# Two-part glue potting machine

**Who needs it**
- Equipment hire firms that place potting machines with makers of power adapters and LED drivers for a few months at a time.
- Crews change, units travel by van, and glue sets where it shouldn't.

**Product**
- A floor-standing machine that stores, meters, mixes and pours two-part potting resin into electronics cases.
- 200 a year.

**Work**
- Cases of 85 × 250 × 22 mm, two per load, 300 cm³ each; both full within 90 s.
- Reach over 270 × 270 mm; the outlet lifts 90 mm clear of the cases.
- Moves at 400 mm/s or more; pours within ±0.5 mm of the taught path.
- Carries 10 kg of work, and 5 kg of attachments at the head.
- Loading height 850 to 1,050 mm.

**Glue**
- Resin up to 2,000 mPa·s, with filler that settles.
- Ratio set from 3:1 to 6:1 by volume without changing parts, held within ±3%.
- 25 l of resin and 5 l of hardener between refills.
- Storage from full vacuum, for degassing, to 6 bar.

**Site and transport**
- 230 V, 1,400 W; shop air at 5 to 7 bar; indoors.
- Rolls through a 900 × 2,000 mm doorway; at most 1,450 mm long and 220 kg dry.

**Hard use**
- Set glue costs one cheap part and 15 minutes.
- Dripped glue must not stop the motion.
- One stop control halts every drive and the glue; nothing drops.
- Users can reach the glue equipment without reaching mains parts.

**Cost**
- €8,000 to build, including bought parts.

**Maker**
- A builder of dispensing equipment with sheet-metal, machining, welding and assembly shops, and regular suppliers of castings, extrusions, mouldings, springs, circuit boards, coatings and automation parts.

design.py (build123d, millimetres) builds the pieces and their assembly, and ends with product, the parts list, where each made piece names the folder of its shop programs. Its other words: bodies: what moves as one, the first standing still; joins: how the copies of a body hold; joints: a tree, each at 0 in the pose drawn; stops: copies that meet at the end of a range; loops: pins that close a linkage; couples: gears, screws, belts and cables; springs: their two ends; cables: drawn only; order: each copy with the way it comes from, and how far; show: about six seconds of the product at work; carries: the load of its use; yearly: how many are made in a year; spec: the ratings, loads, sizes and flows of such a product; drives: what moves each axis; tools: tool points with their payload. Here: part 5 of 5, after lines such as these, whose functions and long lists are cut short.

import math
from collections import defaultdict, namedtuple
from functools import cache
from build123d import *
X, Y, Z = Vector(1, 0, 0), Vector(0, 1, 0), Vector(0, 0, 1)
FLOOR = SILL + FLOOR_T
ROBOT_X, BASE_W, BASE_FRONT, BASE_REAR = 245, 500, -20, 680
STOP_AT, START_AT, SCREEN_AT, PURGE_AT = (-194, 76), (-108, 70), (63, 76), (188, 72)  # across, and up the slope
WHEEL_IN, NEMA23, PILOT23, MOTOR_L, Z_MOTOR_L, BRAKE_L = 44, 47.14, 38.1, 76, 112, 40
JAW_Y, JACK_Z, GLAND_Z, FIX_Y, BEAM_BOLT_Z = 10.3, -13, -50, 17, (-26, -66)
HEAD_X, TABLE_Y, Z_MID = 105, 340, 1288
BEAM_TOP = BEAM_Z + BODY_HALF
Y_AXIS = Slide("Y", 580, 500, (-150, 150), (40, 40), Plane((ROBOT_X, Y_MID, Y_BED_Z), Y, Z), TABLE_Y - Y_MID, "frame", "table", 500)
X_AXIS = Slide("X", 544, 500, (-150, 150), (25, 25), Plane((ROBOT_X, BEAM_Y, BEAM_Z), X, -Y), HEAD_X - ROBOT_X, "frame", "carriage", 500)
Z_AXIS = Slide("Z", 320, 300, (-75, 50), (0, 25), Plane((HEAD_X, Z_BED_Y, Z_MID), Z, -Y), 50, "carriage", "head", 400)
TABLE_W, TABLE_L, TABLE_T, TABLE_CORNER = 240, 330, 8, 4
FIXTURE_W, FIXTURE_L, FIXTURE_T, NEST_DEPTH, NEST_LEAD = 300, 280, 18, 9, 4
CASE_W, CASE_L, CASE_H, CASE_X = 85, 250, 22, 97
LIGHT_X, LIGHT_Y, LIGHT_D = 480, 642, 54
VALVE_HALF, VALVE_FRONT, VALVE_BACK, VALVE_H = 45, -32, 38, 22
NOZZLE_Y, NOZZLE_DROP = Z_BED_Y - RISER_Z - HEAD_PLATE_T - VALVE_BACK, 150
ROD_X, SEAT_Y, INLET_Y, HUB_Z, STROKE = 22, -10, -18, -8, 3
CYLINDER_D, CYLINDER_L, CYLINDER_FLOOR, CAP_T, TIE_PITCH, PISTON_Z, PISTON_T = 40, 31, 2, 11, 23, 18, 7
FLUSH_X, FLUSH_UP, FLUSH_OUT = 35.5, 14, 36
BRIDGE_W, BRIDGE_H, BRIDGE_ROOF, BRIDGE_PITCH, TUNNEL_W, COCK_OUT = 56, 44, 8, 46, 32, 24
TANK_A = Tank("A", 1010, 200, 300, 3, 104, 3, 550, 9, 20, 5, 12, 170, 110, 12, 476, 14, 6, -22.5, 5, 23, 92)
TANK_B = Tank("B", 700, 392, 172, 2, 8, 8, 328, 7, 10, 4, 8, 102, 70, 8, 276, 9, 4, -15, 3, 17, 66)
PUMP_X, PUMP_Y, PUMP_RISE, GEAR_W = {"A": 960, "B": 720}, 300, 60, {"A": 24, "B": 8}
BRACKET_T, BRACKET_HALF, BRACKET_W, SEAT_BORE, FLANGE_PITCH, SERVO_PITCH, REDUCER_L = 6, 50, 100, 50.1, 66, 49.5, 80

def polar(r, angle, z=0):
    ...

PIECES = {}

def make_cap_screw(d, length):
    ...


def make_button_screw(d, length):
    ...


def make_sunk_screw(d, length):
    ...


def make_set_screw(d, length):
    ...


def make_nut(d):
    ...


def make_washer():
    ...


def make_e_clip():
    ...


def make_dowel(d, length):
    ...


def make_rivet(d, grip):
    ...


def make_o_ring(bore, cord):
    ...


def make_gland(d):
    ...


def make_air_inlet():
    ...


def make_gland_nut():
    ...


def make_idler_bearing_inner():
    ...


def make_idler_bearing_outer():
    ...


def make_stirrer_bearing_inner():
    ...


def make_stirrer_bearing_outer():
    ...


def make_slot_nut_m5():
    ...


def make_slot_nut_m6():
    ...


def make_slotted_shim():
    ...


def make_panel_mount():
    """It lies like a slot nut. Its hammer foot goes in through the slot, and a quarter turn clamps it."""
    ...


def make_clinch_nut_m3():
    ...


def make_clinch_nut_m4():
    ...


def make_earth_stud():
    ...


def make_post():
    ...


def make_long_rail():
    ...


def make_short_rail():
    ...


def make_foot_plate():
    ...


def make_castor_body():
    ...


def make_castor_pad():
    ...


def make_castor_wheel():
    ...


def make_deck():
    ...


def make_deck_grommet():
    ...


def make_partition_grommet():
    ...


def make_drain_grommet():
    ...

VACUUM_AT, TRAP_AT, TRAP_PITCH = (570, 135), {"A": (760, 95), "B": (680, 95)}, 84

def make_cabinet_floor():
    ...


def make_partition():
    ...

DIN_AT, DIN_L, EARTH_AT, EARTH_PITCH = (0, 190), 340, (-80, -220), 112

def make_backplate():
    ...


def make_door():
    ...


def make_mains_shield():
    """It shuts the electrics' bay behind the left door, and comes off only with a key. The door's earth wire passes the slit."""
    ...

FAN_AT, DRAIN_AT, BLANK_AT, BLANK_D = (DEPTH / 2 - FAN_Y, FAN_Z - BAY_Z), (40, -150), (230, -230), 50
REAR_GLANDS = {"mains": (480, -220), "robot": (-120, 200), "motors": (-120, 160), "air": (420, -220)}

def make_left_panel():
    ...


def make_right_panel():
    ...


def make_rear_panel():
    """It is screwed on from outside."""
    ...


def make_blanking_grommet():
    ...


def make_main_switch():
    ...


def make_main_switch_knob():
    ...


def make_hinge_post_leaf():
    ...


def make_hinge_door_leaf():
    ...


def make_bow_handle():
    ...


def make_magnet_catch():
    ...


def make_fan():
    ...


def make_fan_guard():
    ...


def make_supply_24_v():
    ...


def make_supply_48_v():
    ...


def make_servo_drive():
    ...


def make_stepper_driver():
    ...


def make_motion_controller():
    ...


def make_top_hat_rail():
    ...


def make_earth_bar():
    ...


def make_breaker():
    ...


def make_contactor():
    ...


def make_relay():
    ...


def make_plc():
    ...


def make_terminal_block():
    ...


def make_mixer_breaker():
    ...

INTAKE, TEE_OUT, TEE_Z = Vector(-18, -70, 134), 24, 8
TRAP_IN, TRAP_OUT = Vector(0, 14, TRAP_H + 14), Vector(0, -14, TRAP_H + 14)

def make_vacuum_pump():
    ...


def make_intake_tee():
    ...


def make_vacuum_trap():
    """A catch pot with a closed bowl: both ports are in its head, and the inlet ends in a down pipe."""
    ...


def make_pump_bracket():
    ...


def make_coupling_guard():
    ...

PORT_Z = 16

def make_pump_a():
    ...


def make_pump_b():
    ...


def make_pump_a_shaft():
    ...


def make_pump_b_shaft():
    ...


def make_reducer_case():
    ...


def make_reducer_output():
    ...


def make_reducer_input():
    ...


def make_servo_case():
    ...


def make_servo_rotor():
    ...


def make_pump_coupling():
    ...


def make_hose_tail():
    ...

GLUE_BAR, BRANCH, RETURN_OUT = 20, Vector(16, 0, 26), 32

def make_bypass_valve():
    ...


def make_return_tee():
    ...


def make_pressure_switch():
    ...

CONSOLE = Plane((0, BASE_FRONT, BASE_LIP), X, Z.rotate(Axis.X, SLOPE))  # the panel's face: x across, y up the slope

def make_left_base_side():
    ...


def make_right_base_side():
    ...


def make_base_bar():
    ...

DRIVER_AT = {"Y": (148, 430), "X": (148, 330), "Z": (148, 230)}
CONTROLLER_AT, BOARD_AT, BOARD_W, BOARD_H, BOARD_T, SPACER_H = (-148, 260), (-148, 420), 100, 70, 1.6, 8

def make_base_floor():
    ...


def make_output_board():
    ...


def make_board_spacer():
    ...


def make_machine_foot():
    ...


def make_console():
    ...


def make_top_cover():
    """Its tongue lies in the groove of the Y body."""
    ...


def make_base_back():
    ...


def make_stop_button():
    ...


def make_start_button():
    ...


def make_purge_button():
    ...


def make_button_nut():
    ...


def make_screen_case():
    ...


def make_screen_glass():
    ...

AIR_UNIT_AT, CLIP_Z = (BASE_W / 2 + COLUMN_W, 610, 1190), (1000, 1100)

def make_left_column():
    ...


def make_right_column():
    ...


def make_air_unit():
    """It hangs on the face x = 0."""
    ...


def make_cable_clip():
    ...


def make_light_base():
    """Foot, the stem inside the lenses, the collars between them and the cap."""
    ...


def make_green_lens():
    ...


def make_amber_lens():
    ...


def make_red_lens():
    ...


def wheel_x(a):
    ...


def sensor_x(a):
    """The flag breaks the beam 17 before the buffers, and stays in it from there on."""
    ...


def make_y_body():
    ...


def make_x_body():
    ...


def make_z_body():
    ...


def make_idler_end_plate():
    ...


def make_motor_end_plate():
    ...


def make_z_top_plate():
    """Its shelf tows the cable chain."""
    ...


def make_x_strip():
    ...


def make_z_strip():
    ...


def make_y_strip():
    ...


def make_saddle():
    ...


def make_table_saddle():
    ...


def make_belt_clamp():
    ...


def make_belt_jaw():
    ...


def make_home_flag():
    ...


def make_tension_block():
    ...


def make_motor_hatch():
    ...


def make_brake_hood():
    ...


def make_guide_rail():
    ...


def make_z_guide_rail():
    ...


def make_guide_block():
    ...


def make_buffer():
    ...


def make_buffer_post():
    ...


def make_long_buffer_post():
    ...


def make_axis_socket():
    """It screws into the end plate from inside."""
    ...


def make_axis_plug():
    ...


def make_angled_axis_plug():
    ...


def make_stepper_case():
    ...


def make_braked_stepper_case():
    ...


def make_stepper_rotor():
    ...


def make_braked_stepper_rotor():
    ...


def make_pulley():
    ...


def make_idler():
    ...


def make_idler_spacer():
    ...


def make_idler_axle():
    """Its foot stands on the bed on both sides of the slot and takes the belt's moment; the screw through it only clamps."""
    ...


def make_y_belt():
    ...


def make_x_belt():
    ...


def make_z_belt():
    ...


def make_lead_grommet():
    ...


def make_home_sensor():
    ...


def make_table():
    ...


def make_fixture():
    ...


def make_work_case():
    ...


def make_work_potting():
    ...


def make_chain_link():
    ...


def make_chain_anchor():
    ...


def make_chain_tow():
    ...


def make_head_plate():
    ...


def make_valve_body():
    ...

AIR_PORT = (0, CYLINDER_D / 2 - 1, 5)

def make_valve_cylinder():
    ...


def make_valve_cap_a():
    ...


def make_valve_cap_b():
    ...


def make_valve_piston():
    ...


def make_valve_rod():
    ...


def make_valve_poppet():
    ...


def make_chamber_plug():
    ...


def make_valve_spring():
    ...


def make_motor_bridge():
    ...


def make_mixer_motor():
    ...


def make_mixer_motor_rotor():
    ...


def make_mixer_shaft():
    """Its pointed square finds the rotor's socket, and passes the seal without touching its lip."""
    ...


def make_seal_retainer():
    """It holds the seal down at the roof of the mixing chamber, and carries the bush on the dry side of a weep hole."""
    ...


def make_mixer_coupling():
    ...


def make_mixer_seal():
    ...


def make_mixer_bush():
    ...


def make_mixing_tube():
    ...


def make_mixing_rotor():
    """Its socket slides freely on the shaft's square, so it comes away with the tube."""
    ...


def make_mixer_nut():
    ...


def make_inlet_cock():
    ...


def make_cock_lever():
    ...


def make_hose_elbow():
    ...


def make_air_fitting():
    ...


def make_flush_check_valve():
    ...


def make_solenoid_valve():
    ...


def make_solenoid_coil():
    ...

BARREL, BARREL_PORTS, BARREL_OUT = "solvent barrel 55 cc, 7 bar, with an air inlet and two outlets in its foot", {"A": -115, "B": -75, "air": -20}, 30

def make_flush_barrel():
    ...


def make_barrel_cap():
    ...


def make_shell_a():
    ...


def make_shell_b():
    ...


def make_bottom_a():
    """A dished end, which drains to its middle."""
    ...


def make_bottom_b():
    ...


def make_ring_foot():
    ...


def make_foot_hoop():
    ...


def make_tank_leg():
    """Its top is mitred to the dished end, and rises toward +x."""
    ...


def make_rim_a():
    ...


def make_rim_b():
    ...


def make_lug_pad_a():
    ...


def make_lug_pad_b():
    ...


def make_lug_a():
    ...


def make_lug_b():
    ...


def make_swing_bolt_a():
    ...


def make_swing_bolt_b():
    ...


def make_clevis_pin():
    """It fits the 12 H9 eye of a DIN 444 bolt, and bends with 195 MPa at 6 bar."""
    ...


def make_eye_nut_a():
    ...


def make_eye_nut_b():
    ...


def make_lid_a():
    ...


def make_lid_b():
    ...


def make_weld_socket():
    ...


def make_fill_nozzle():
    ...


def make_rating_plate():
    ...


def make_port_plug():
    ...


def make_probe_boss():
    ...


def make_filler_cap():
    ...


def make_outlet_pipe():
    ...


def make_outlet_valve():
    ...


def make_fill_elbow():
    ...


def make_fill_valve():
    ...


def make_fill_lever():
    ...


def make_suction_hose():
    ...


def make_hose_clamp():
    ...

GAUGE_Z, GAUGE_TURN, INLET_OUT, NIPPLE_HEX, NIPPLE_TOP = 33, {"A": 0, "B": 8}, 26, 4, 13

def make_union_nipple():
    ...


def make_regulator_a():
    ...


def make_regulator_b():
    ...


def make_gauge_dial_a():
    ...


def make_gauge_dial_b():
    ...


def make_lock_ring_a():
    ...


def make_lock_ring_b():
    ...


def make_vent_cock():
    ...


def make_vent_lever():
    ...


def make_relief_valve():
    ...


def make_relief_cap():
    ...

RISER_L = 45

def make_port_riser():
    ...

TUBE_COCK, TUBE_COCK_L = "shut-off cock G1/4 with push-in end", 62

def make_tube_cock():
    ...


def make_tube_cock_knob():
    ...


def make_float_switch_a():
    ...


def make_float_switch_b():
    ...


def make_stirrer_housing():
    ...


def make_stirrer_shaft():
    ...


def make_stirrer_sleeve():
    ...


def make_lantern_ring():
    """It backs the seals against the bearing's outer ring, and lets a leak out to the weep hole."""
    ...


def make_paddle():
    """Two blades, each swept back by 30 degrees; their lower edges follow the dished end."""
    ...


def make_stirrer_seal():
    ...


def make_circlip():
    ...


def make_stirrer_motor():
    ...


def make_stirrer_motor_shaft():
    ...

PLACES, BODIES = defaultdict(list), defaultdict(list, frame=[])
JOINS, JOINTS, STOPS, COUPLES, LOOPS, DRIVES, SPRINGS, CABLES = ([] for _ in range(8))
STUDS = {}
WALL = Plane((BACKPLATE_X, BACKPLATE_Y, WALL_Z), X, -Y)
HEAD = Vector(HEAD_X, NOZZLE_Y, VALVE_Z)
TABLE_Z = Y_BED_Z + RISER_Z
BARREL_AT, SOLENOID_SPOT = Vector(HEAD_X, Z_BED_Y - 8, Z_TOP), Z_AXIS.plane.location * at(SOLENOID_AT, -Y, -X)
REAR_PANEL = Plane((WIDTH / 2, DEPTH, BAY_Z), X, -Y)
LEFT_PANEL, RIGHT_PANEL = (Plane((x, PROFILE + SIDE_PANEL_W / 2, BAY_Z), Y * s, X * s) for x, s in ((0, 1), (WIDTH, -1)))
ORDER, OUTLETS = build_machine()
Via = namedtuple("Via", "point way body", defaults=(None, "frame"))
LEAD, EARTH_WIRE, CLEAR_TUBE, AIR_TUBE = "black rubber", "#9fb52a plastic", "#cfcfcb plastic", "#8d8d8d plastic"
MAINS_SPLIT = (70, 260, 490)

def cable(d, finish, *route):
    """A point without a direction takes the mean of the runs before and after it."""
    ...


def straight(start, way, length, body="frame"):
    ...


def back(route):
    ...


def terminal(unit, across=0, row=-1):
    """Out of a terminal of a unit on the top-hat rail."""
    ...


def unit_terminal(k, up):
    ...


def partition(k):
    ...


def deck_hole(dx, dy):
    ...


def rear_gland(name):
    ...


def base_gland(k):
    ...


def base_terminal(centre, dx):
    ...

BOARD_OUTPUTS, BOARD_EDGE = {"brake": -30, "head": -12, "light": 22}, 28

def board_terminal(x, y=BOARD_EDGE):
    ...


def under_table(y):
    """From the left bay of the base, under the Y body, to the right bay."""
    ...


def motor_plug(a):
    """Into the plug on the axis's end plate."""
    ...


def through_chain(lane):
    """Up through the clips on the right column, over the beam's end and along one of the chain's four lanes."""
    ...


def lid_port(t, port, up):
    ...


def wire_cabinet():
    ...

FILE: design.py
def wire_earth():
    """The mains cord's earth core goes to the bar, and each sheet has a wire of its own from there."""
    def way_out(k):
        return straight(WALL.from_local_coords((EARTH_AT[0] - 40 + 10 * k, EARTH_AT[1], 10)), -Y, 30)

    cable(3, EARTH_WIRE, *way_out(0), (130, 440, 330), MAINS_SPLIT)
    routes = {"Left panel-1": [(70, 400, 180)], "Door-1": [(130, 300, 160), (120, 120, 190), (100, 70, 380)], "Deck-1": [(250, 380, 260), (390, 350, 600)],
              "Rear panel-1": [(330, 520, 200), (440, 570, 220)], "Right panel-1": [(400, 490, 280), *partition(3), (800, 560, 180), (1080, 520, 190)],
              "Door-2": [(400, 480, 295), *partition(7), (840, 500, 330), (1090, 380, 340), (1095, 110, 330), (1075, 70, 400)]}
    for k, (sheet, route) in enumerate(routes.items(), 1):
        tip, body = STUDS[sheet]
        cable(3, EARTH_WIRE, *way_out(k), *route, Via(tip.origin, -tip.z_dir, body))


def wire_robot():
    cable(7, LEAD, *unit_terminal(1, 60), (300, 420, 530), (440, 500, 570), *rear_gland("motors"), (470, 780, 720), *back(base_gland(5)), (455, 540, 868),
          *back(base_terminal(DRIVER_AT["Y"], 34)))
    for one, other in ("YX", "XZ"):
        a, b = base_terminal(DRIVER_AT[one], 34), base_terminal(DRIVER_AT[other], 34)
        cable(5, LEAD, *a, (a[1].point + b[1].point) / 2 + Z * 26, *back(b))
    cable(5, LEAD, *board_terminal(-12, -BOARD_EDGE), (40, 340, 862), (25, 200, 862), (40, 100, 840),
          Via(CONSOLE.from_local_coords((ROBOT_X + STOP_AT[0] - 6, STOP_AT[1], -40)), CONSOLE.z_dir))
    cable(9, LEAD, *terminal("Terminal block", 18), (425, 495, 595), (460, 540, 620), *rear_gland("robot"), (300, 770, 740), *back(base_gland(0)),
          (60, 400, 872), (50, 300, 872), *back(base_terminal(CONTROLLER_AT, -50)))
    for k, (u, v) in enumerate((STOP_AT, START_AT)):
        cable(4, LEAD, *base_terminal(CONTROLLER_AT, -35 + 12 * k), (ROBOT_X + u, 200, 862), (ROBOT_X + u, 100, 836), Via(CONSOLE.from_local_coords((ROBOT_X + u, v, -40)), CONSOLE.z_dir))
    for k, (u, v, w) in enumerate(((*PURGE_AT, -40), (SCREEN_AT[0] + 50, SCREEN_AT[1], -18))):
        cable(4, LEAD, *base_terminal(CONTROLLER_AT, -10 + 10 * k), (120, 220, 865), *under_table(160 + 10 * k), (ROBOT_X + u, 110, 845), Via(CONSOLE.from_local_coords((ROBOT_X + u, v, w)), CONSOLE.z_dir))
    for k, (name, y) in enumerate((("Y", 360), ("X", 330), ("Z", 230))):
        cable(4, LEAD, *base_terminal(CONTROLLER_AT, 22 + 10 * k), *under_table(y), *back(base_terminal(DRIVER_AT[name], -30)))
    cable(6, LEAD, *base_terminal(CONTROLLER_AT, 11), (103, 325, 868), *back(board_terminal(0, -BOARD_EDGE)))
    cable(3, LEAD, *board_terminal(BOARD_OUTPUTS["brake"]), *under_table(490), (360, 290, 880), *back(base_terminal(DRIVER_AT["Z"], 0)))
    cable(5, LEAD, *base_terminal(DRIVER_AT["Y"], 20), (395, 480, 868), (330, 630, 850), *motor_plug(Y_AXIS))
    cable(6, LEAD, *base_terminal(DRIVER_AT["X"], 20), (430, 380, 872), *base_gland(3), (520, 745, 900), (600, 690, 1060), (600, 650, 1200), *motor_plug(X_AXIS))
    cable(6, LEAD, *base_terminal(DRIVER_AT["Z"], 20), (400, 290, 885), *base_gland(2), (510, 750, 880), (575, 640, 910), *through_chain(0),
          Via((160, 570, 1490), None, "carriage"), Via((135, 528, 1510), None, "carriage"), *motor_plug(Z_AXIS))
    solenoid = Plane(SOLENOID_SPOT)
    cable(5, LEAD, *board_terminal(BOARD_OUTPUTS["head"]), *under_table(498), *base_gland(1), (490, 760, 870), (585, 650, 900), *through_chain(2),
          Via((205, 570, 1462), None, "carriage"), Via(solenoid.from_local_coords((0, 11, 75)), -Y, "carriage"))
    cable(4, LEAD, *board_terminal(BOARD_OUTPUTS["light"]), *under_table(506), *base_gland(4), (440, 740, 900), (508, 690, 1020), (508, 690, 1250),
          (492, 700, 1305), Via((LIGHT_X, LIGHT_Y + 36, BEAM_TOP + 14), -Y))
    for a in (X_AXIS, Y_AXIS, Z_AXIS):  # the leads of sensor and panel socket plug into the motor; the loop lets the end plate come off
        s, m, z = sensor_x(a), wheel_x(a), GLAND_Z
        sensor = [((s, 0, 0), -Z), ((s, 0, -12), -Z), ((s - 2, 26, -40), Y), ((m - 24, 39, z), X), ((m + 24, 39, z), X), ((m + 37, 18, z), -Y), ((m + 29.5, 6, z), -X)]
        socket = [((m + WHEEL_IN - 3, -7, z), -X), ((m + 37, -20, z - 8), -Y), ((m + 24, -39, z - 12), -X), ((m - 8, -39, z - 12), -X), ((m - 20, -39, z), Z),
                  ((m - 8, -39, z + 12), X), ((m + 24, -39, z + 12), X), ((m + 36, -18, z + 8), Y), ((m + 29.5, -4, z + 2), -X)]
        for route in (sensor, socket):
            cable(2.5, LEAD, *[Via(a.plane.from_local_coords(p), a.plane.from_local_coords(way) - a.plane.origin, a.on) for p, way in route])


def barrel_port(use):
    return Via(BARREL_AT + polar(BARREL_OUT, BARREL_PORTS[use], 5), polar(1, BARREL_PORTS[use]), "carriage")


def lay_hoses():
    for k, (name, s) in enumerate((("A", -1), ("B", 1))):
        port = Vector(PUMP_X[name], PUMP_Y - BRACKET_HALF - PORT_Z, FLOOR + PUMP_RISE)
        inlet, outlet, tail = port + X * (42 + BRANCH.Z), port - X * (42 + BRANCH.Z), Z * (BRANCH.X + 30)
        cable(15, CLEAR_TUBE, Via(OUTLETS[name], -Z), Via(inlet + tail, -Z))
        cable(12, CLEAR_TUBE, Via(outlet - Y * RETURN_OUT, -Y), Via(port - Y * 92, X), Via(inlet - Y * RETURN_OUT, Y))
        cable(11, "stainless steel", Via(outlet + tail, Z), outlet + (-20, 50, 200), (610, 560, 540), *deck_hole(-14 + 12 * k, 12 + 6 * k), (548 + 12 * k, 670, 980),
              (505, 712 + 12 * k, 1150), (455, 712 + 12 * k, 1270), (395, 700 + 12 * k, 1345), (300, 640 + 12 * k, 1440), Via((160, 480 + 12 * k, 1535), None, "carriage"),
              Via((HEAD_X + 10 + s * 42, 365, 1470), None, "carriage"), Via(HEAD + (s * (VALVE_HALF + COCK_OUT), INLET_Y - 27, 60), -Z, "head"))
        cable(4, ("#c9793c plastic", AIR_TUBE)[k], Via(Plane(SOLENOID_SPOT).from_local_coords((7 * s, -21, 30)), -Y, "carriage"), Via((195, 370, 1415 - 7 * s), None, "carriage"),
              Via((165, 290, 1400 - 7 * s), None, "carriage"), Via(HEAD + (s * ROD_X, -100, 125), None, "head"), Via(HEAD + (s * ROD_X, VALVE_FRONT - CYLINDER_L - AIR_PORT[2], AIR_PORT[1] + 21), -Z, "head"))
        # The flush tube hangs in a loop beside the Z housing, which pays out as the head comes down.
        cable(4, CLEAR_TUBE, barrel_port(name), Via((HEAD_X + s * 58, 390, 1450), None, "carriage"), Via((HEAD_X + s * 75, 450, 1385), None, "carriage"),
              Via(HEAD + (s * 75, 120, 85), None, "head"), Via(HEAD + (s * 96, 40, 40), None, "head"),
              Via(HEAD + (s * (FLUSH_X + FLUSH_OUT), 0, VALVE_H + FLUSH_UP), X * -s, "head"))
    cable(4, AIR_TUBE, barrel_port("air"), Via((168, 434, 1462), None, "carriage"), Via((192, 436, 1440), None, "carriage"), Via(Plane(SOLENOID_SPOT).from_local_coords((0, -21, 46)), Y, "carriage"))
    cable(8, AIR_TUBE, *straight(REAR_PANEL.from_local_coords((*REAR_GLANDS["air"], 8)), -Y, 12), (880, 600, 330), (600, 590, 560), *deck_hole(-16, -6), (550, 650, 1120), Via(AIR_UNIT + (21, 20, 0), -Y))
    cable(6, LEAD, Via(AIR_UNIT + (40, -12, 10), X), (600, 580, 1130), (590, 545, 975), (565, 550, 950), *through_chain(3), Via((215, 590, 1465), None, "carriage"),
          Via((215, 550, 1425), None, "carriage"), Via(Plane(SOLENOID_SPOT).from_local_coords((0, 21, 30)), -Y, "carriage"))
    cable(10, CLEAR_TUBE, Via(lid_port(TANK_A, "regulator", GAUGE_Z) + Y * INLET_OUT, Y), (1080, 215, 1348), (1020, 286, 1372), (965, 302, 1445), (908, 312, 1476),
          (856, 345, 1426), (772, 400, 1328), (640, 540, 1160), (605, 605, 1165), Via(AIR_UNIT + (40, 10, -10), -X))
    cable(6, LEAD, Via(lid_port(TANK_B, "regulator", GAUGE_Z + INLET_OUT), Z), (660, 410, 1168), (605, 580, 1195), Via(AIR_UNIT + (40, 8, 10), -X))
    intake, trap = INTAKE + (*VACUUM_AT, FLOOR), {name: Vector(*spot, FLOOR) for name, spot in TRAP_AT.items()}
    cable(8, CLEAR_TUBE, Via(trap["A"] + TRAP_OUT, Z), (650, 50, 410), Via(intake + Z * TEE_OUT, -Z))
    cable(8, CLEAR_TUBE, Via(trap["B"] + TRAP_OUT, Z), (630, 130, 320), (570, 135, 298), Via(intake + (0, TEE_OUT, TEE_Z), -Y))
    cable(10, CLEAR_TUBE, Via(lid_port(TANK_A, "vacuum", RISER_L + TUBE_COCK_L), Z), (895, 285, 1484), (840, 315, 1445), (764, 370, 1359), (628, 520, 1165),
          *back(deck_hole(14, 10)), (600, 330, 560), (735, 150, 420), Via(trap["A"] + TRAP_IN, -Z))
    cable(6, CLEAR_TUBE, Via(lid_port(TANK_B, "vacuum", TUBE_COCK_L), Z), (620, 440, 1160), (590, 550, 980), *back(deck_hole(0, 0)), (565, 300, 480), (660, 150, 390), Via(trap["B"] + TRAP_IN, -Z))
    cable(12, "#9c8f80 plastic", Via((VACUUM_AT[0] + 18, VACUUM_AT[1] - 70, FLOOR + 134), Z), (720, 90, 380), (1050, 290, 330),
          *straight(RIGHT_PANEL.from_local_coords((*DRAIN_AT, 15)), X, 18), (1188, 305, 225), (1180, 340, 110), (1180, 420, 10), (1185, 480, 6))


AIR_UNIT = Vector(AIR_UNIT_AT) + X * ROBOT_X
wire_cabinet()
wire_earth()
wire_robot()
lay_hoses()


def copies(piece, shape):
    return [place * shape for place in PLACES[piece]]


if __name__ == "__main__":
    assembly = Compound(children=[
        *copies("Air inlet", make_air_inlet()),  # Air inlet
        *copies("Gland nut", make_gland_nut()),  # Gland nut
        *copies("Idler bearing inner", make_idler_bearing_inner()),  # Idler bearing inner
        *copies("Idler bearing outer", make_idler_bearing_outer()),  # Idler bearing outer

        *copies("Stirrer bearing inner", make_stirrer_bearing_inner()),  # Stirrer bearing inner
        *copies("Stirrer bearing outer", make_stirrer_bearing_outer()),  # Stirrer bearing outer
        *copies("Slot nut M5", make_slot_nut_m5()),  # Slot nut M5
        *copies("Slot nut M6", make_slot_nut_m6()),  # Slot nut M6
        *copies("Slotted shim", make_slotted_shim()),  # Slotted shim
        *copies("Panel mount", make_panel_mount()),  # Panel mount
        *copies("Clinch nut M3", make_clinch_nut_m3()),  # Clinch nut M3
        *copies("Clinch nut M4", make_clinch_nut_m4()),  # Clinch nut M4
        *copies("Earth stud", make_earth_stud()),  # Earth stud
        *copies("Post", make_post()),  # Post
        *copies("Long rail", make_long_rail()),  # Long rail
        *copies("Short rail", make_short_rail()),  # Short rail
        *copies("Foot plate", make_foot_plate()),  # Foot plate
        *copies("Castor body", make_castor_body()),  # Castor body
        *copies("Castor pad", make_castor_pad()),  # Castor pad
        *copies("Castor wheel", make_castor_wheel()),  # Castor wheel
        *copies("Deck", make_deck()),  # Deck
        *copies("Deck grommet", make_deck_grommet()),  # Deck grommet
        *copies("Partition grommet", make_partition_grommet()),  # Partition grommet
        *copies("Drain grommet", make_drain_grommet()),  # Drain grommet
        *copies("Cabinet floor", make_cabinet_floor()),  # Cabinet floor
        *copies("Partition", make_partition()),  # Partition
        *copies("Backplate", make_backplate()),  # Backplate
        *copies("Door", make_door()),  # Door
        *copies("Left panel", make_left_panel()),  # Left panel
        *copies("Right panel", make_right_panel()),  # Right panel
        *copies("Rear panel", make_rear_panel()),  # Rear panel
        *copies("Mains shield", make_mains_shield()),  # Mains shield
        *copies("Blanking grommet", make_blanking_grommet()),  # Blanking grommet
        *copies("Main switch", make_main_switch()),  # Main switch
        *copies("Main switch knob", make_main_switch_knob()),  # Main switch knob
        *copies("Hinge post leaf", make_hinge_post_leaf()),  # Hinge post leaf
        *copies("Hinge door leaf", make_hinge_door_leaf()),  # Hinge door leaf
        *copies("Bow handle", make_bow_handle()),  # Bow handle
        *copies("Magnet catch", make_magnet_catch()),  # Magnet catch
        *copies("Fan", make_fan()),  # Fan
        *copies("Fan guard", make_fan_guard()),  # Fan guard
        *copies("Supply 24 V", make_supply_24_v()),  # Supply 24 V
        *copies("Supply 48 V", make_supply_48_v()),  # Supply 48 V
        *copies("Servo drive", make_servo_drive()),  # Servo drive
        *copies("Stepper driver", make_stepper_driver()),  # Stepper driver
        *copies("Motion controller", make_motion_controller()),  # Motion controller
        *copies("Top-hat rail", make_top_hat_rail()),  # Top-hat rail
        *copies("Earth bar", make_earth_bar()),  # Earth bar
        *copies("Breaker", make_breaker()),  # Breaker
        *copies("Contactor", make_contactor()),  # Contactor
        *copies("Relay", make_relay()),  # Relay
        *copies("PLC", make_plc()),  # PLC
        *copies("Terminal block", make_terminal_block()),  # Terminal block
        *copies("Mixer breaker", make_mixer_breaker()),  # Mixer breaker
        *copies("Vacuum pump", make_vacuum_pump()),  # Vacuum pump
        *copies("Intake tee", make_intake_tee()),  # Intake tee
        *copies("Vacuum trap", make_vacuum_trap()),  # Vacuum trap
        *copies("Pump bracket", make_pump_bracket()),  # Pump bracket
        *copies("Coupling guard", make_coupling_guard()),  # Coupling guard
        *copies("Pump A", make_pump_a()),  # Pump A
        *copies("Pump B", make_pump_b()),  # Pump B
        *copies("Pump A shaft", make_pump_a_shaft()),  # Pump A shaft
        *copies("Pump B shaft", make_pump_b_shaft()),  # Pump B shaft
        *copies("Reducer case", make_reducer_case()),  # Reducer case
        *copies("Reducer output", make_reducer_output()),  # Reducer output
        *copies("Reducer input", make_reducer_input()),  # Reducer input
        *copies("Servo case", make_servo_case()),  # Servo case
        *copies("Servo rotor", make_servo_rotor()),  # Servo rotor
        *copies("Pump coupling", make_pump_coupling()),  # Pump coupling
        *copies("Hose tail", make_hose_tail()),  # Hose tail
        *copies("Bypass valve", make_bypass_valve()),  # Bypass valve
        *copies("Return tee", make_return_tee()),  # Return tee
        *copies("Pressure switch", make_pressure_switch()),  # Pressure switch
        *copies("Left base side", make_left_base_side()),  # Left base side
        *copies("Right base side", make_right_base_side()),  # Right base side
        *copies("Base bar", make_base_bar()),  # Base bar
        *copies("Base floor", make_base_floor()),  # Base floor
        *copies("Output board", make_output_board()),  # Output board
        *copies("Board spacer", make_board_spacer()),  # Board spacer
        *copies("Machine foot", make_machine_foot()),  # Machine foot
        *copies("Console", make_console()),  # Console
        *copies("Top cover", make_top_cover()),  # Top cover
        *copies("Base back", make_base_back()),  # Base back
        *copies("Stop button", make_stop_button()),  # Stop button
        *copies("Start button", make_start_button()),  # Start button
        *copies("Purge button", make_purge_button()),  # Purge button
        *copies("Button nut", make_button_nut()),  # Button nut
        *copies("Screen case", make_screen_case()),  # Screen case
        *copies("Screen glass", make_screen_glass()),  # Screen glass
        *copies("Left column", make_left_column()),  # Left column
        *copies("Right column", make_right_column()),  # Right column
        *copies("Air unit", make_air_unit()),  # Air unit
        *copies("Cable clip", make_cable_clip()),  # Cable clip
        *copies("Light base", make_light_base()),  # Light base
        *copies("Green lens", make_green_lens()),  # Green lens
        *copies("Amber lens", make_amber_lens()),  # Amber lens
        *copies("Red lens", make_red_lens()),  # Red lens
        *copies("Y body", make_y_body()),  # Y body
        *copies("X body", make_x_body()),  # X body
        *copies("Z body", make_z_body()),  # Z body
        *copies("Idler end plate", make_idler_end_plate()),  # Idler end plate
        *copies("Motor end plate", make_motor_end_plate()),  # Motor end plate
        *copies("Z top plate", make_z_top_plate()),  # Z top plate
        *copies("X strip", make_x_strip()),  # X strip
        *copies("Z strip", make_z_strip()),  # Z strip
        *copies("Y strip", make_y_strip()),  # Y strip
        *copies("Saddle", make_saddle()),  # Saddle
        *copies("Table saddle", make_table_saddle()),  # Table saddle
        *copies("Belt clamp", make_belt_clamp()),  # Belt clamp
        *copies("Belt jaw", make_belt_jaw()),  # Belt jaw
        *copies("Home flag", make_home_flag()),  # Home flag
        *copies("Tension block", make_tension_block()),  # Tension block
        *copies("Motor hatch", make_motor_hatch()),  # Motor hatch
        *copies("Brake hood", make_brake_hood()),  # Brake hood
        *copies("Guide rail", make_guide_rail()),  # Guide rail
        *copies("Z guide rail", make_z_guide_rail()),  # Z guide rail
        *copies("Guide block", make_guide_block()),  # Guide block
        *copies("Buffer", make_buffer()),  # Buffer
        *copies("Buffer post", make_buffer_post()),  # Buffer post
        *copies("Long buffer post", make_long_buffer_post()),  # Long buffer post
        *copies("Axis socket", make_axis_socket()),  # Axis socket
        *copies("Axis plug", make_axis_plug()),  # Axis plug
        *copies("Angled axis plug", make_angled_axis_plug()),  # Angled axis plug
        *copies("Stepper case", make_stepper_case()),  # Stepper case
        *copies("Braked stepper case", make_braked_stepper_case()),  # Braked stepper case
        *copies("Stepper rotor", make_stepper_rotor()),  # Stepper rotor
        *copies("Braked stepper rotor", make_braked_stepper_rotor()),  # Braked stepper rotor
        *copies("Pulley", make_pulley()),  # Pulley
        *copies("Idler", make_idler()),  # Idler
        *copies("Idler spacer", make_idler_spacer()),  # Idler spacer
        *copies("Idler axle", make_idler_axle()),  # Idler axle
        *copies("Y belt", make_y_belt()),  # Y belt
        *copies("X belt", make_x_belt()),  # X belt
        *copies("Z belt", make_z_belt()),  # Z belt
        *copies("Lead grommet", make_lead_grommet()),  # Lead grommet
        *copies("Home sensor", make_home_sensor()),  # Home sensor
        *copies("Table", make_table()),  # Table
        *copies("Fixture", make_fixture()),  # Fixture
        *copies("Work case", make_work_case()),  # Work case
        *copies("Work potting", make_work_potting()),  # Work potting
        *copies("Chain link", make_chain_link()),  # Chain link
        *copies("Chain anchor", make_chain_anchor()),  # Chain anchor
        *copies("Chain tow", make_chain_tow()),  # Chain tow
        *copies("Head plate", make_head_plate()),  # Head plate
        *copies("Valve body", make_valve_body()),  # Valve body
        *copies("Valve cylinder", make_valve_cylinder()),  # Valve cylinder
        *copies("Valve cap A", make_valve_cap_a()),  # Valve cap A
        *copies("Valve cap B", make_valve_cap_b()),  # Valve cap B
        *copies("Valve piston", make_valve_piston()),  # Valve piston
        *copies("Valve rod", make_valve_rod()),  # Valve rod
        *copies("Valve poppet", make_valve_poppet()),  # Valve poppet
        *copies("Chamber plug", make_chamber_plug()),  # Chamber plug
        *copies("Valve spring", make_valve_spring()),  # Valve spring
        *copies("Motor bridge", make_motor_bridge()),  # Motor bridge
        *copies("Mixer motor", make_mixer_motor()),  # Mixer motor
        *copies("Mixer motor rotor", make_mixer_motor_rotor()),  # Mixer motor rotor
        *copies("Mixer shaft", make_mixer_shaft()),  # Mixer shaft
        *copies("Seal retainer", make_seal_retainer()),  # Seal retainer
        *copies("Mixer coupling", make_mixer_coupling()),  # Mixer coupling
        *copies("Mixer seal", make_mixer_seal()),  # Mixer seal
        *copies("Mixer bush", make_mixer_bush()),  # Mixer bush
        *copies("Mixing tube", make_mixing_tube()),  # Mixing tube
        *copies("Mixing rotor", make_mixing_rotor()),  # Mixing rotor
        *copies("Mixer nut", make_mixer_nut()),  # Mixer nut
        *copies("Inlet cock", make_inlet_cock()),  # Inlet cock
        *copies("Cock lever", make_cock_lever()),  # Cock lever
        *copies("Hose elbow", make_hose_elbow()),  # Hose elbow
        *copies("Air fitting", make_air_fitting()),  # Air fitting
        *copies("Flush check valve", make_flush_check_valve()),  # Flush check valve
        *copies("Solenoid valve", make_solenoid_valve()),  # Solenoid valve
        *copies("Solenoid coil", make_solenoid_coil()),  # Solenoid coil
        *copies("Flush barrel", make_flush_barrel()),  # Flush barrel
        *copies("Barrel cap", make_barrel_cap()),  # Barrel cap
        *copies("Shell A", make_shell_a()),  # Shell A
        *copies("Shell B", make_shell_b()),  # Shell B
        *copies("Bottom A", make_bottom_a()),  # Bottom A
        *copies("Bottom B", make_bottom_b()),  # Bottom B
        *copies("Ring foot", make_ring_foot()),  # Ring foot
        *copies("Foot hoop", make_foot_hoop()),  # Foot hoop
        *copies("Tank leg", make_tank_leg()),  # Tank leg
        *copies("Rim A", make_rim_a()),  # Rim A
        *copies("Rim B", make_rim_b()),  # Rim B
        *copies("Lug pad A", make_lug_pad_a()),  # Lug pad A
        *copies("Lug pad B", make_lug_pad_b()),  # Lug pad B
        *copies("Lug A", make_lug_a()),  # Lug A
        *copies("Lug B", make_lug_b()),  # Lug B
        *copies("Swing bolt A", make_swing_bolt_a()),  # Swing bolt A
        *copies("Swing bolt B", make_swing_bolt_b()),  # Swing bolt B
        *copies("Clevis pin", make_clevis_pin()),  # Clevis pin
        *copies("Eye nut A", make_eye_nut_a()),  # Eye nut A
        *copies("Eye nut B", make_eye_nut_b()),  # Eye nut B
        *copies("Lid A", make_lid_a()),  # Lid A
        *copies("Lid B", make_lid_b()),  # Lid B
        *copies("Weld socket", make_weld_socket()),  # Weld socket
        *copies("Fill nozzle", make_fill_nozzle()),  # Fill nozzle
        *copies("Rating plate", make_rating_plate()),  # Rating plate
        *copies("Port plug", make_port_plug()),  # Port plug
        *copies("Probe boss", make_probe_boss()),  # Probe boss
        *copies("Filler cap", make_filler_cap()),  # Filler cap
        *copies("Outlet pipe", make_outlet_pipe()),  # Outlet pipe
        *copies("Outlet valve", make_outlet_valve()),  # Outlet valve
        *copies("Fill elbow", make_fill_elbow()),  # Fill elbow
        *copies("Fill valve", make_fill_valve()),  # Fill valve
        *copies("Fill lever", make_fill_lever()),  # Fill lever
        *copies("Suction hose", make_suction_hose()),  # Suction hose
        *copies("Hose clamp", make_hose_clamp()),  # Hose clamp
        *copies("Union nipple", make_union_nipple()),  # Union nipple
        *copies("Regulator A", make_regulator_a()),  # Regulator A
        *copies("Regulator B", make_regulator_b()),  # Regulator B
        *copies("Gauge dial A", make_gauge_dial_a()),  # Gauge dial A
        *copies("Gauge dial B", make_gauge_dial_b()),  # Gauge dial B
        *copies("Lock ring A", make_lock_ring_a()),  # Lock ring A
        *copies("Lock ring B", make_lock_ring_b()),  # Lock ring B
        *copies("Vent cock", make_vent_cock()),  # Vent cock
        *copies("Vent lever", make_vent_lever()),  # Vent lever
        *copies("Relief valve", make_relief_valve()),  # Relief valve
        *copies("Relief cap", make_relief_cap()),  # Relief cap
        *copies("Port riser", make_port_riser()),  # Port riser
        *copies("Tube cock", make_tube_cock()),  # Tube cock
        *copies("Tube cock knob", make_tube_cock_knob()),  # Tube cock knob
        *copies("Float switch A", make_float_switch_a()),  # Float switch A
        *copies("Float switch B", make_float_switch_b()),  # Float switch B
        *copies("Stirrer housing", make_stirrer_housing()),  # Stirrer housing
        *copies("Stirrer shaft", make_stirrer_shaft()),  # Stirrer shaft
        *copies("Stirrer sleeve", make_stirrer_sleeve()),  # Stirrer sleeve
        *copies("Lantern ring", make_lantern_ring()),  # Lantern ring
        *copies("Paddle", make_paddle()),  # Paddle
        *copies("Stirrer seal", make_stirrer_seal()),  # Stirrer seal
        *copies("Circlip", make_circlip()),  # Circlip
        *copies("Stirrer motor", make_stirrer_motor()),  # Stirrer motor
        *copies("Stirrer motor shaft", make_stirrer_motor_shaft()),  # Stirrer motor shaft
        *copies("Button screw M3x6", make_button_screw(3, 6)),  # Button screw M3x6
        *copies("Button screw M3x8", make_button_screw(3, 8)),  # Button screw M3x8
        *copies("Button screw M3x16", make_button_screw(3, 16)),  # Button screw M3x16
        *copies("Button screw M4x6", make_button_screw(4, 6)),  # Button screw M4x6
        *copies("Button screw M4x10", make_button_screw(4, 10)),  # Button screw M4x10
        *copies("Button screw M4x12", make_button_screw(4, 12)),  # Button screw M4x12
        *copies("Button screw M5x10", make_button_screw(5, 10)),  # Button screw M5x10
        *copies("Button screw M6x8", make_button_screw(6, 8)),  # Button screw M6x8
        *copies("Button screw M6x12", make_button_screw(6, 12)),  # Button screw M6x12
        *copies("Button screw M6x20", make_button_screw(6, 20)),  # Button screw M6x20
        *copies("Button screw M8x8", make_button_screw(8, 8)),  # Button screw M8x8
        *copies("Button screw M8x16", make_button_screw(8, 16)),  # Button screw M8x16
        *copies("Button screw M8x20", make_button_screw(8, 20)),  # Button screw M8x20
        *copies("Button screw M8x25", make_button_screw(8, 25)),  # Button screw M8x25
        *copies("Cap screw M3x12", make_cap_screw(3, 12)),  # Cap screw M3x12
        *copies("Cap screw M3x16", make_cap_screw(3, 16)),  # Cap screw M3x16
        *copies("Cap screw M3x50", make_cap_screw(3, 50)),  # Cap screw M3x50
        *copies("Cap screw M4x12", make_cap_screw(4, 12)),  # Cap screw M4x12
        *copies("Cap screw M4x16", make_cap_screw(4, 16)),  # Cap screw M4x16
        *copies("Cap screw M4x40", make_cap_screw(4, 40)),  # Cap screw M4x40
        *copies("Cap screw M4x50", make_cap_screw(4, 50)),  # Cap screw M4x50
        *copies("Cap screw M5x16", make_cap_screw(5, 16)),  # Cap screw M5x16
        *copies("Cap screw M5x20", make_cap_screw(5, 20)),  # Cap screw M5x20
        *copies("Cap screw M5x35", make_cap_screw(5, 35)),  # Cap screw M5x35
        *copies("Cap screw M6x16", make_cap_screw(6, 16)),  # Cap screw M6x16
        *copies("Cap screw M6x20", make_cap_screw(6, 20)),  # Cap screw M6x20
        *copies("Cap screw M6x40", make_cap_screw(6, 40)),  # Cap screw M6x40
        *copies("Cap screw M6x45", make_cap_screw(6, 45)),  # Cap screw M6x45
        *copies("Cap screw M6x60", make_cap_screw(6, 60)),  # Cap screw M6x60
        *copies("Cap screw M8x20", make_cap_screw(8, 20)),  # Cap screw M8x20
        *copies("Dowel 4x10", make_dowel(4, 10)),  # Dowel 4x10
        *copies("Dowel 6x16", make_dowel(6, 16)),  # Dowel 6x16
        *copies("E-clip 9", make_e_clip()),  # E-clip 9
        *copies("Gland M16", make_gland(16)),  # Gland M16
        *copies("Nut M4", make_nut(4)),  # Nut M4
        *copies("Nut M5", make_nut(5)),  # Nut M5
        *copies("Nut M6", make_nut(6)),  # Nut M6
        *copies("O-ring 5x1.8", make_o_ring(5, 1.8)),  # O-ring 5x1.8
        *copies("O-ring 21.5x2", make_o_ring(21.5, 2)),  # O-ring 21.5x2
        *copies("O-ring 34x3", make_o_ring(34, 3)),  # O-ring 34x3
        *copies("O-ring 46.5x2", make_o_ring(46.5, 2)),  # O-ring 46.5x2
        *copies("O-ring 150x4", make_o_ring(150, 4)),  # O-ring 150x4
        *copies("O-ring 278x5", make_o_ring(278, 5)),  # O-ring 278x5
        *copies("Rivet 8x18", make_rivet(8, 18)),  # Rivet 8x18
        *copies("Set screw M4x5", make_set_screw(4, 5)),  # Set screw M4x5
        *copies("Set screw M5x6", make_set_screw(5, 6)),  # Set screw M5x6
        *copies("Set screw M6x8", make_set_screw(6, 8)),  # Set screw M6x8
        *copies("Sunk screw M5x16", make_sunk_screw(5, 16)),  # Sunk screw M5x16
        *copies("Sunk screw M5x20", make_sunk_screw(5, 20)),  # Sunk screw M5x20
        *copies("Washer M5", make_washer()),  # Washer M5
    ])

FIXTURE_TOP = TABLE_Z + TABLE_T + FIXTURE_T
OVER = {s: ROBOT_X + s * CASE_X - HEAD_X for s in (-1, 1)}  # X over each case
NEAR, FAR = NOZZLE_Y - TABLE_Y + 100, NOZZLE_Y - TABLE_Y - 100  # Y at both ends of a case
POUR = -98

product = {
    "name": "AB glue potting machine",
    "yearly": 200,
    "pieces": PIECES,
    "bodies": BODIES,
    "joins": JOINS,
    "joints": JOINTS,
    "stops": STOPS,
    "loops": LOOPS,
    "couples": COUPLES,
    "springs": SPRINGS,
    "drives": DRIVES,
    "tools": [{"on": "Head plate-1", "at": HEAD - Z * NOZZLE_DROP, "payload_kg": 5},
              {"on": "Fixture-1", "at": [ROBOT_X, TABLE_Y, FIXTURE_TOP], "payload_kg": 10}],
    "carries": [{"on": ["Fixture-1"], "newtons": 100}],
    # Rails: 230 V 10 A from the mains cord through the lockable main switch and the breaker; 230 V switched by the contactor, for the servo
    #   drives, the relay and the 48 V supply; 48 V 7.3 A by a 7 mm cable to the three stepper drivers (4.2 A a phase at most);
    #   24 V 14.6 A: 2.5 A for the controls, through two fused terminals, and 8.7 A for the mixer at its peak.
    # Earth: from the bar to studs on deck, panels and doors. Frame, floor and tanks are bolted to deck or backplate; each mains unit
    #   has an earth core in its cable. The robot carries 48 V at most.
    # X, Y and Z motors and their home sensors: a driver each in the base, by one cable and plug each; Z's runs through the chain and feeds its
    #   brake too. The sensor and brake cores pass by the drivers to controller and board, but are drawn as ending on them
    # Mixer motor (3.1 A rated, 8.7 A peak): its own C10 breaker and the contactor's third pole, by a 7 mm cable through the chain, with two
    #   cores of 1.5 mm2 and three for the PLC's run, speed and stall signals.
    # Z brake, glue and flush solenoids and tower light (0.6 A in all): the output board, which the motion controller switches; each of the
    #   three groups has a self-resetting fuse. The flush solenoid drives the barrel's solvent through both passages, and then blows them dry.
    # Buttons and screen: inputs of the motion controller, and through the 9 mm link of the PLC. One break contact of the stop button, in series
    #   with both glue pressure switches, drops the contactor. The other cuts the servo drives' safe-torque-off inputs, the stepper drivers' and
    #   the mixer's enable, the relay's inputs and the output board: either alone stops every drive, and springs shut the valves and set the brake.
    #   The contactor holds itself, so only the start button brings it back, and only if the PLC has seen its mirror contact close.
    # Pump servos: power and encoder cables to their drives. Stirrer and vacuum pump: the relay. Floats and air pressure switch: PLC inputs.
    # Fan: 24 V from a fused terminal.
    "cables": CABLES,
    "order": ORDER,
    "show": [{"move": {"X": OVER[-1], "Y": NEAR, "stirrer": 300}, "seconds": 0.9},
             {"move": {"Z": POUR, "valve A": STROKE, "valve B": STROKE}, "seconds": 0.5},
             {"move": {"Y": FAR, "mixer": 1440, "pump A": 900, "pump B": 600, "stirrer": 700}, "seconds": 1.2, "steady": True},
             {"move": {"Z": -20, "valve A": 0, "valve B": 0}, "seconds": 0.4},
             {"move": {"X": OVER[1]}, "seconds": 0.7},
             {"move": {"Z": POUR, "valve A": STROKE, "valve B": STROKE}, "seconds": 0.4},
             {"move": {"Y": NEAR, "mixer": 2880, "pump A": 1800, "pump B": 1200, "stirrer": 1080}, "seconds": 1.2, "steady": True},
             {"move": {"Z": 0, "valve A": 0, "valve B": 0}, "seconds": 0.5},
             {"move": {"X": 0, "Y": 0}, "seconds": 0.9}],
    "spec": {"grams": 178000, "volts": 230, "watts": 1400, "loads": [{"in": "Shell A-1", "bar": 6}, {"in": "Shell B-1", "bar": 6}],
             "flows": [{"of": "resin", "bar": GLUE_BAR, "in": HEAD + (s * (VALVE_HALF + COCK_OUT), INLET_Y - 27, 56), "out": HEAD - Z * (NOZZLE_DROP - 3),
                        "open": {valve: STROKE}, "shut": {valve: 0}, "bore": 1} for valve, s in (("valve A", -1), ("valve B", 1))]},
}
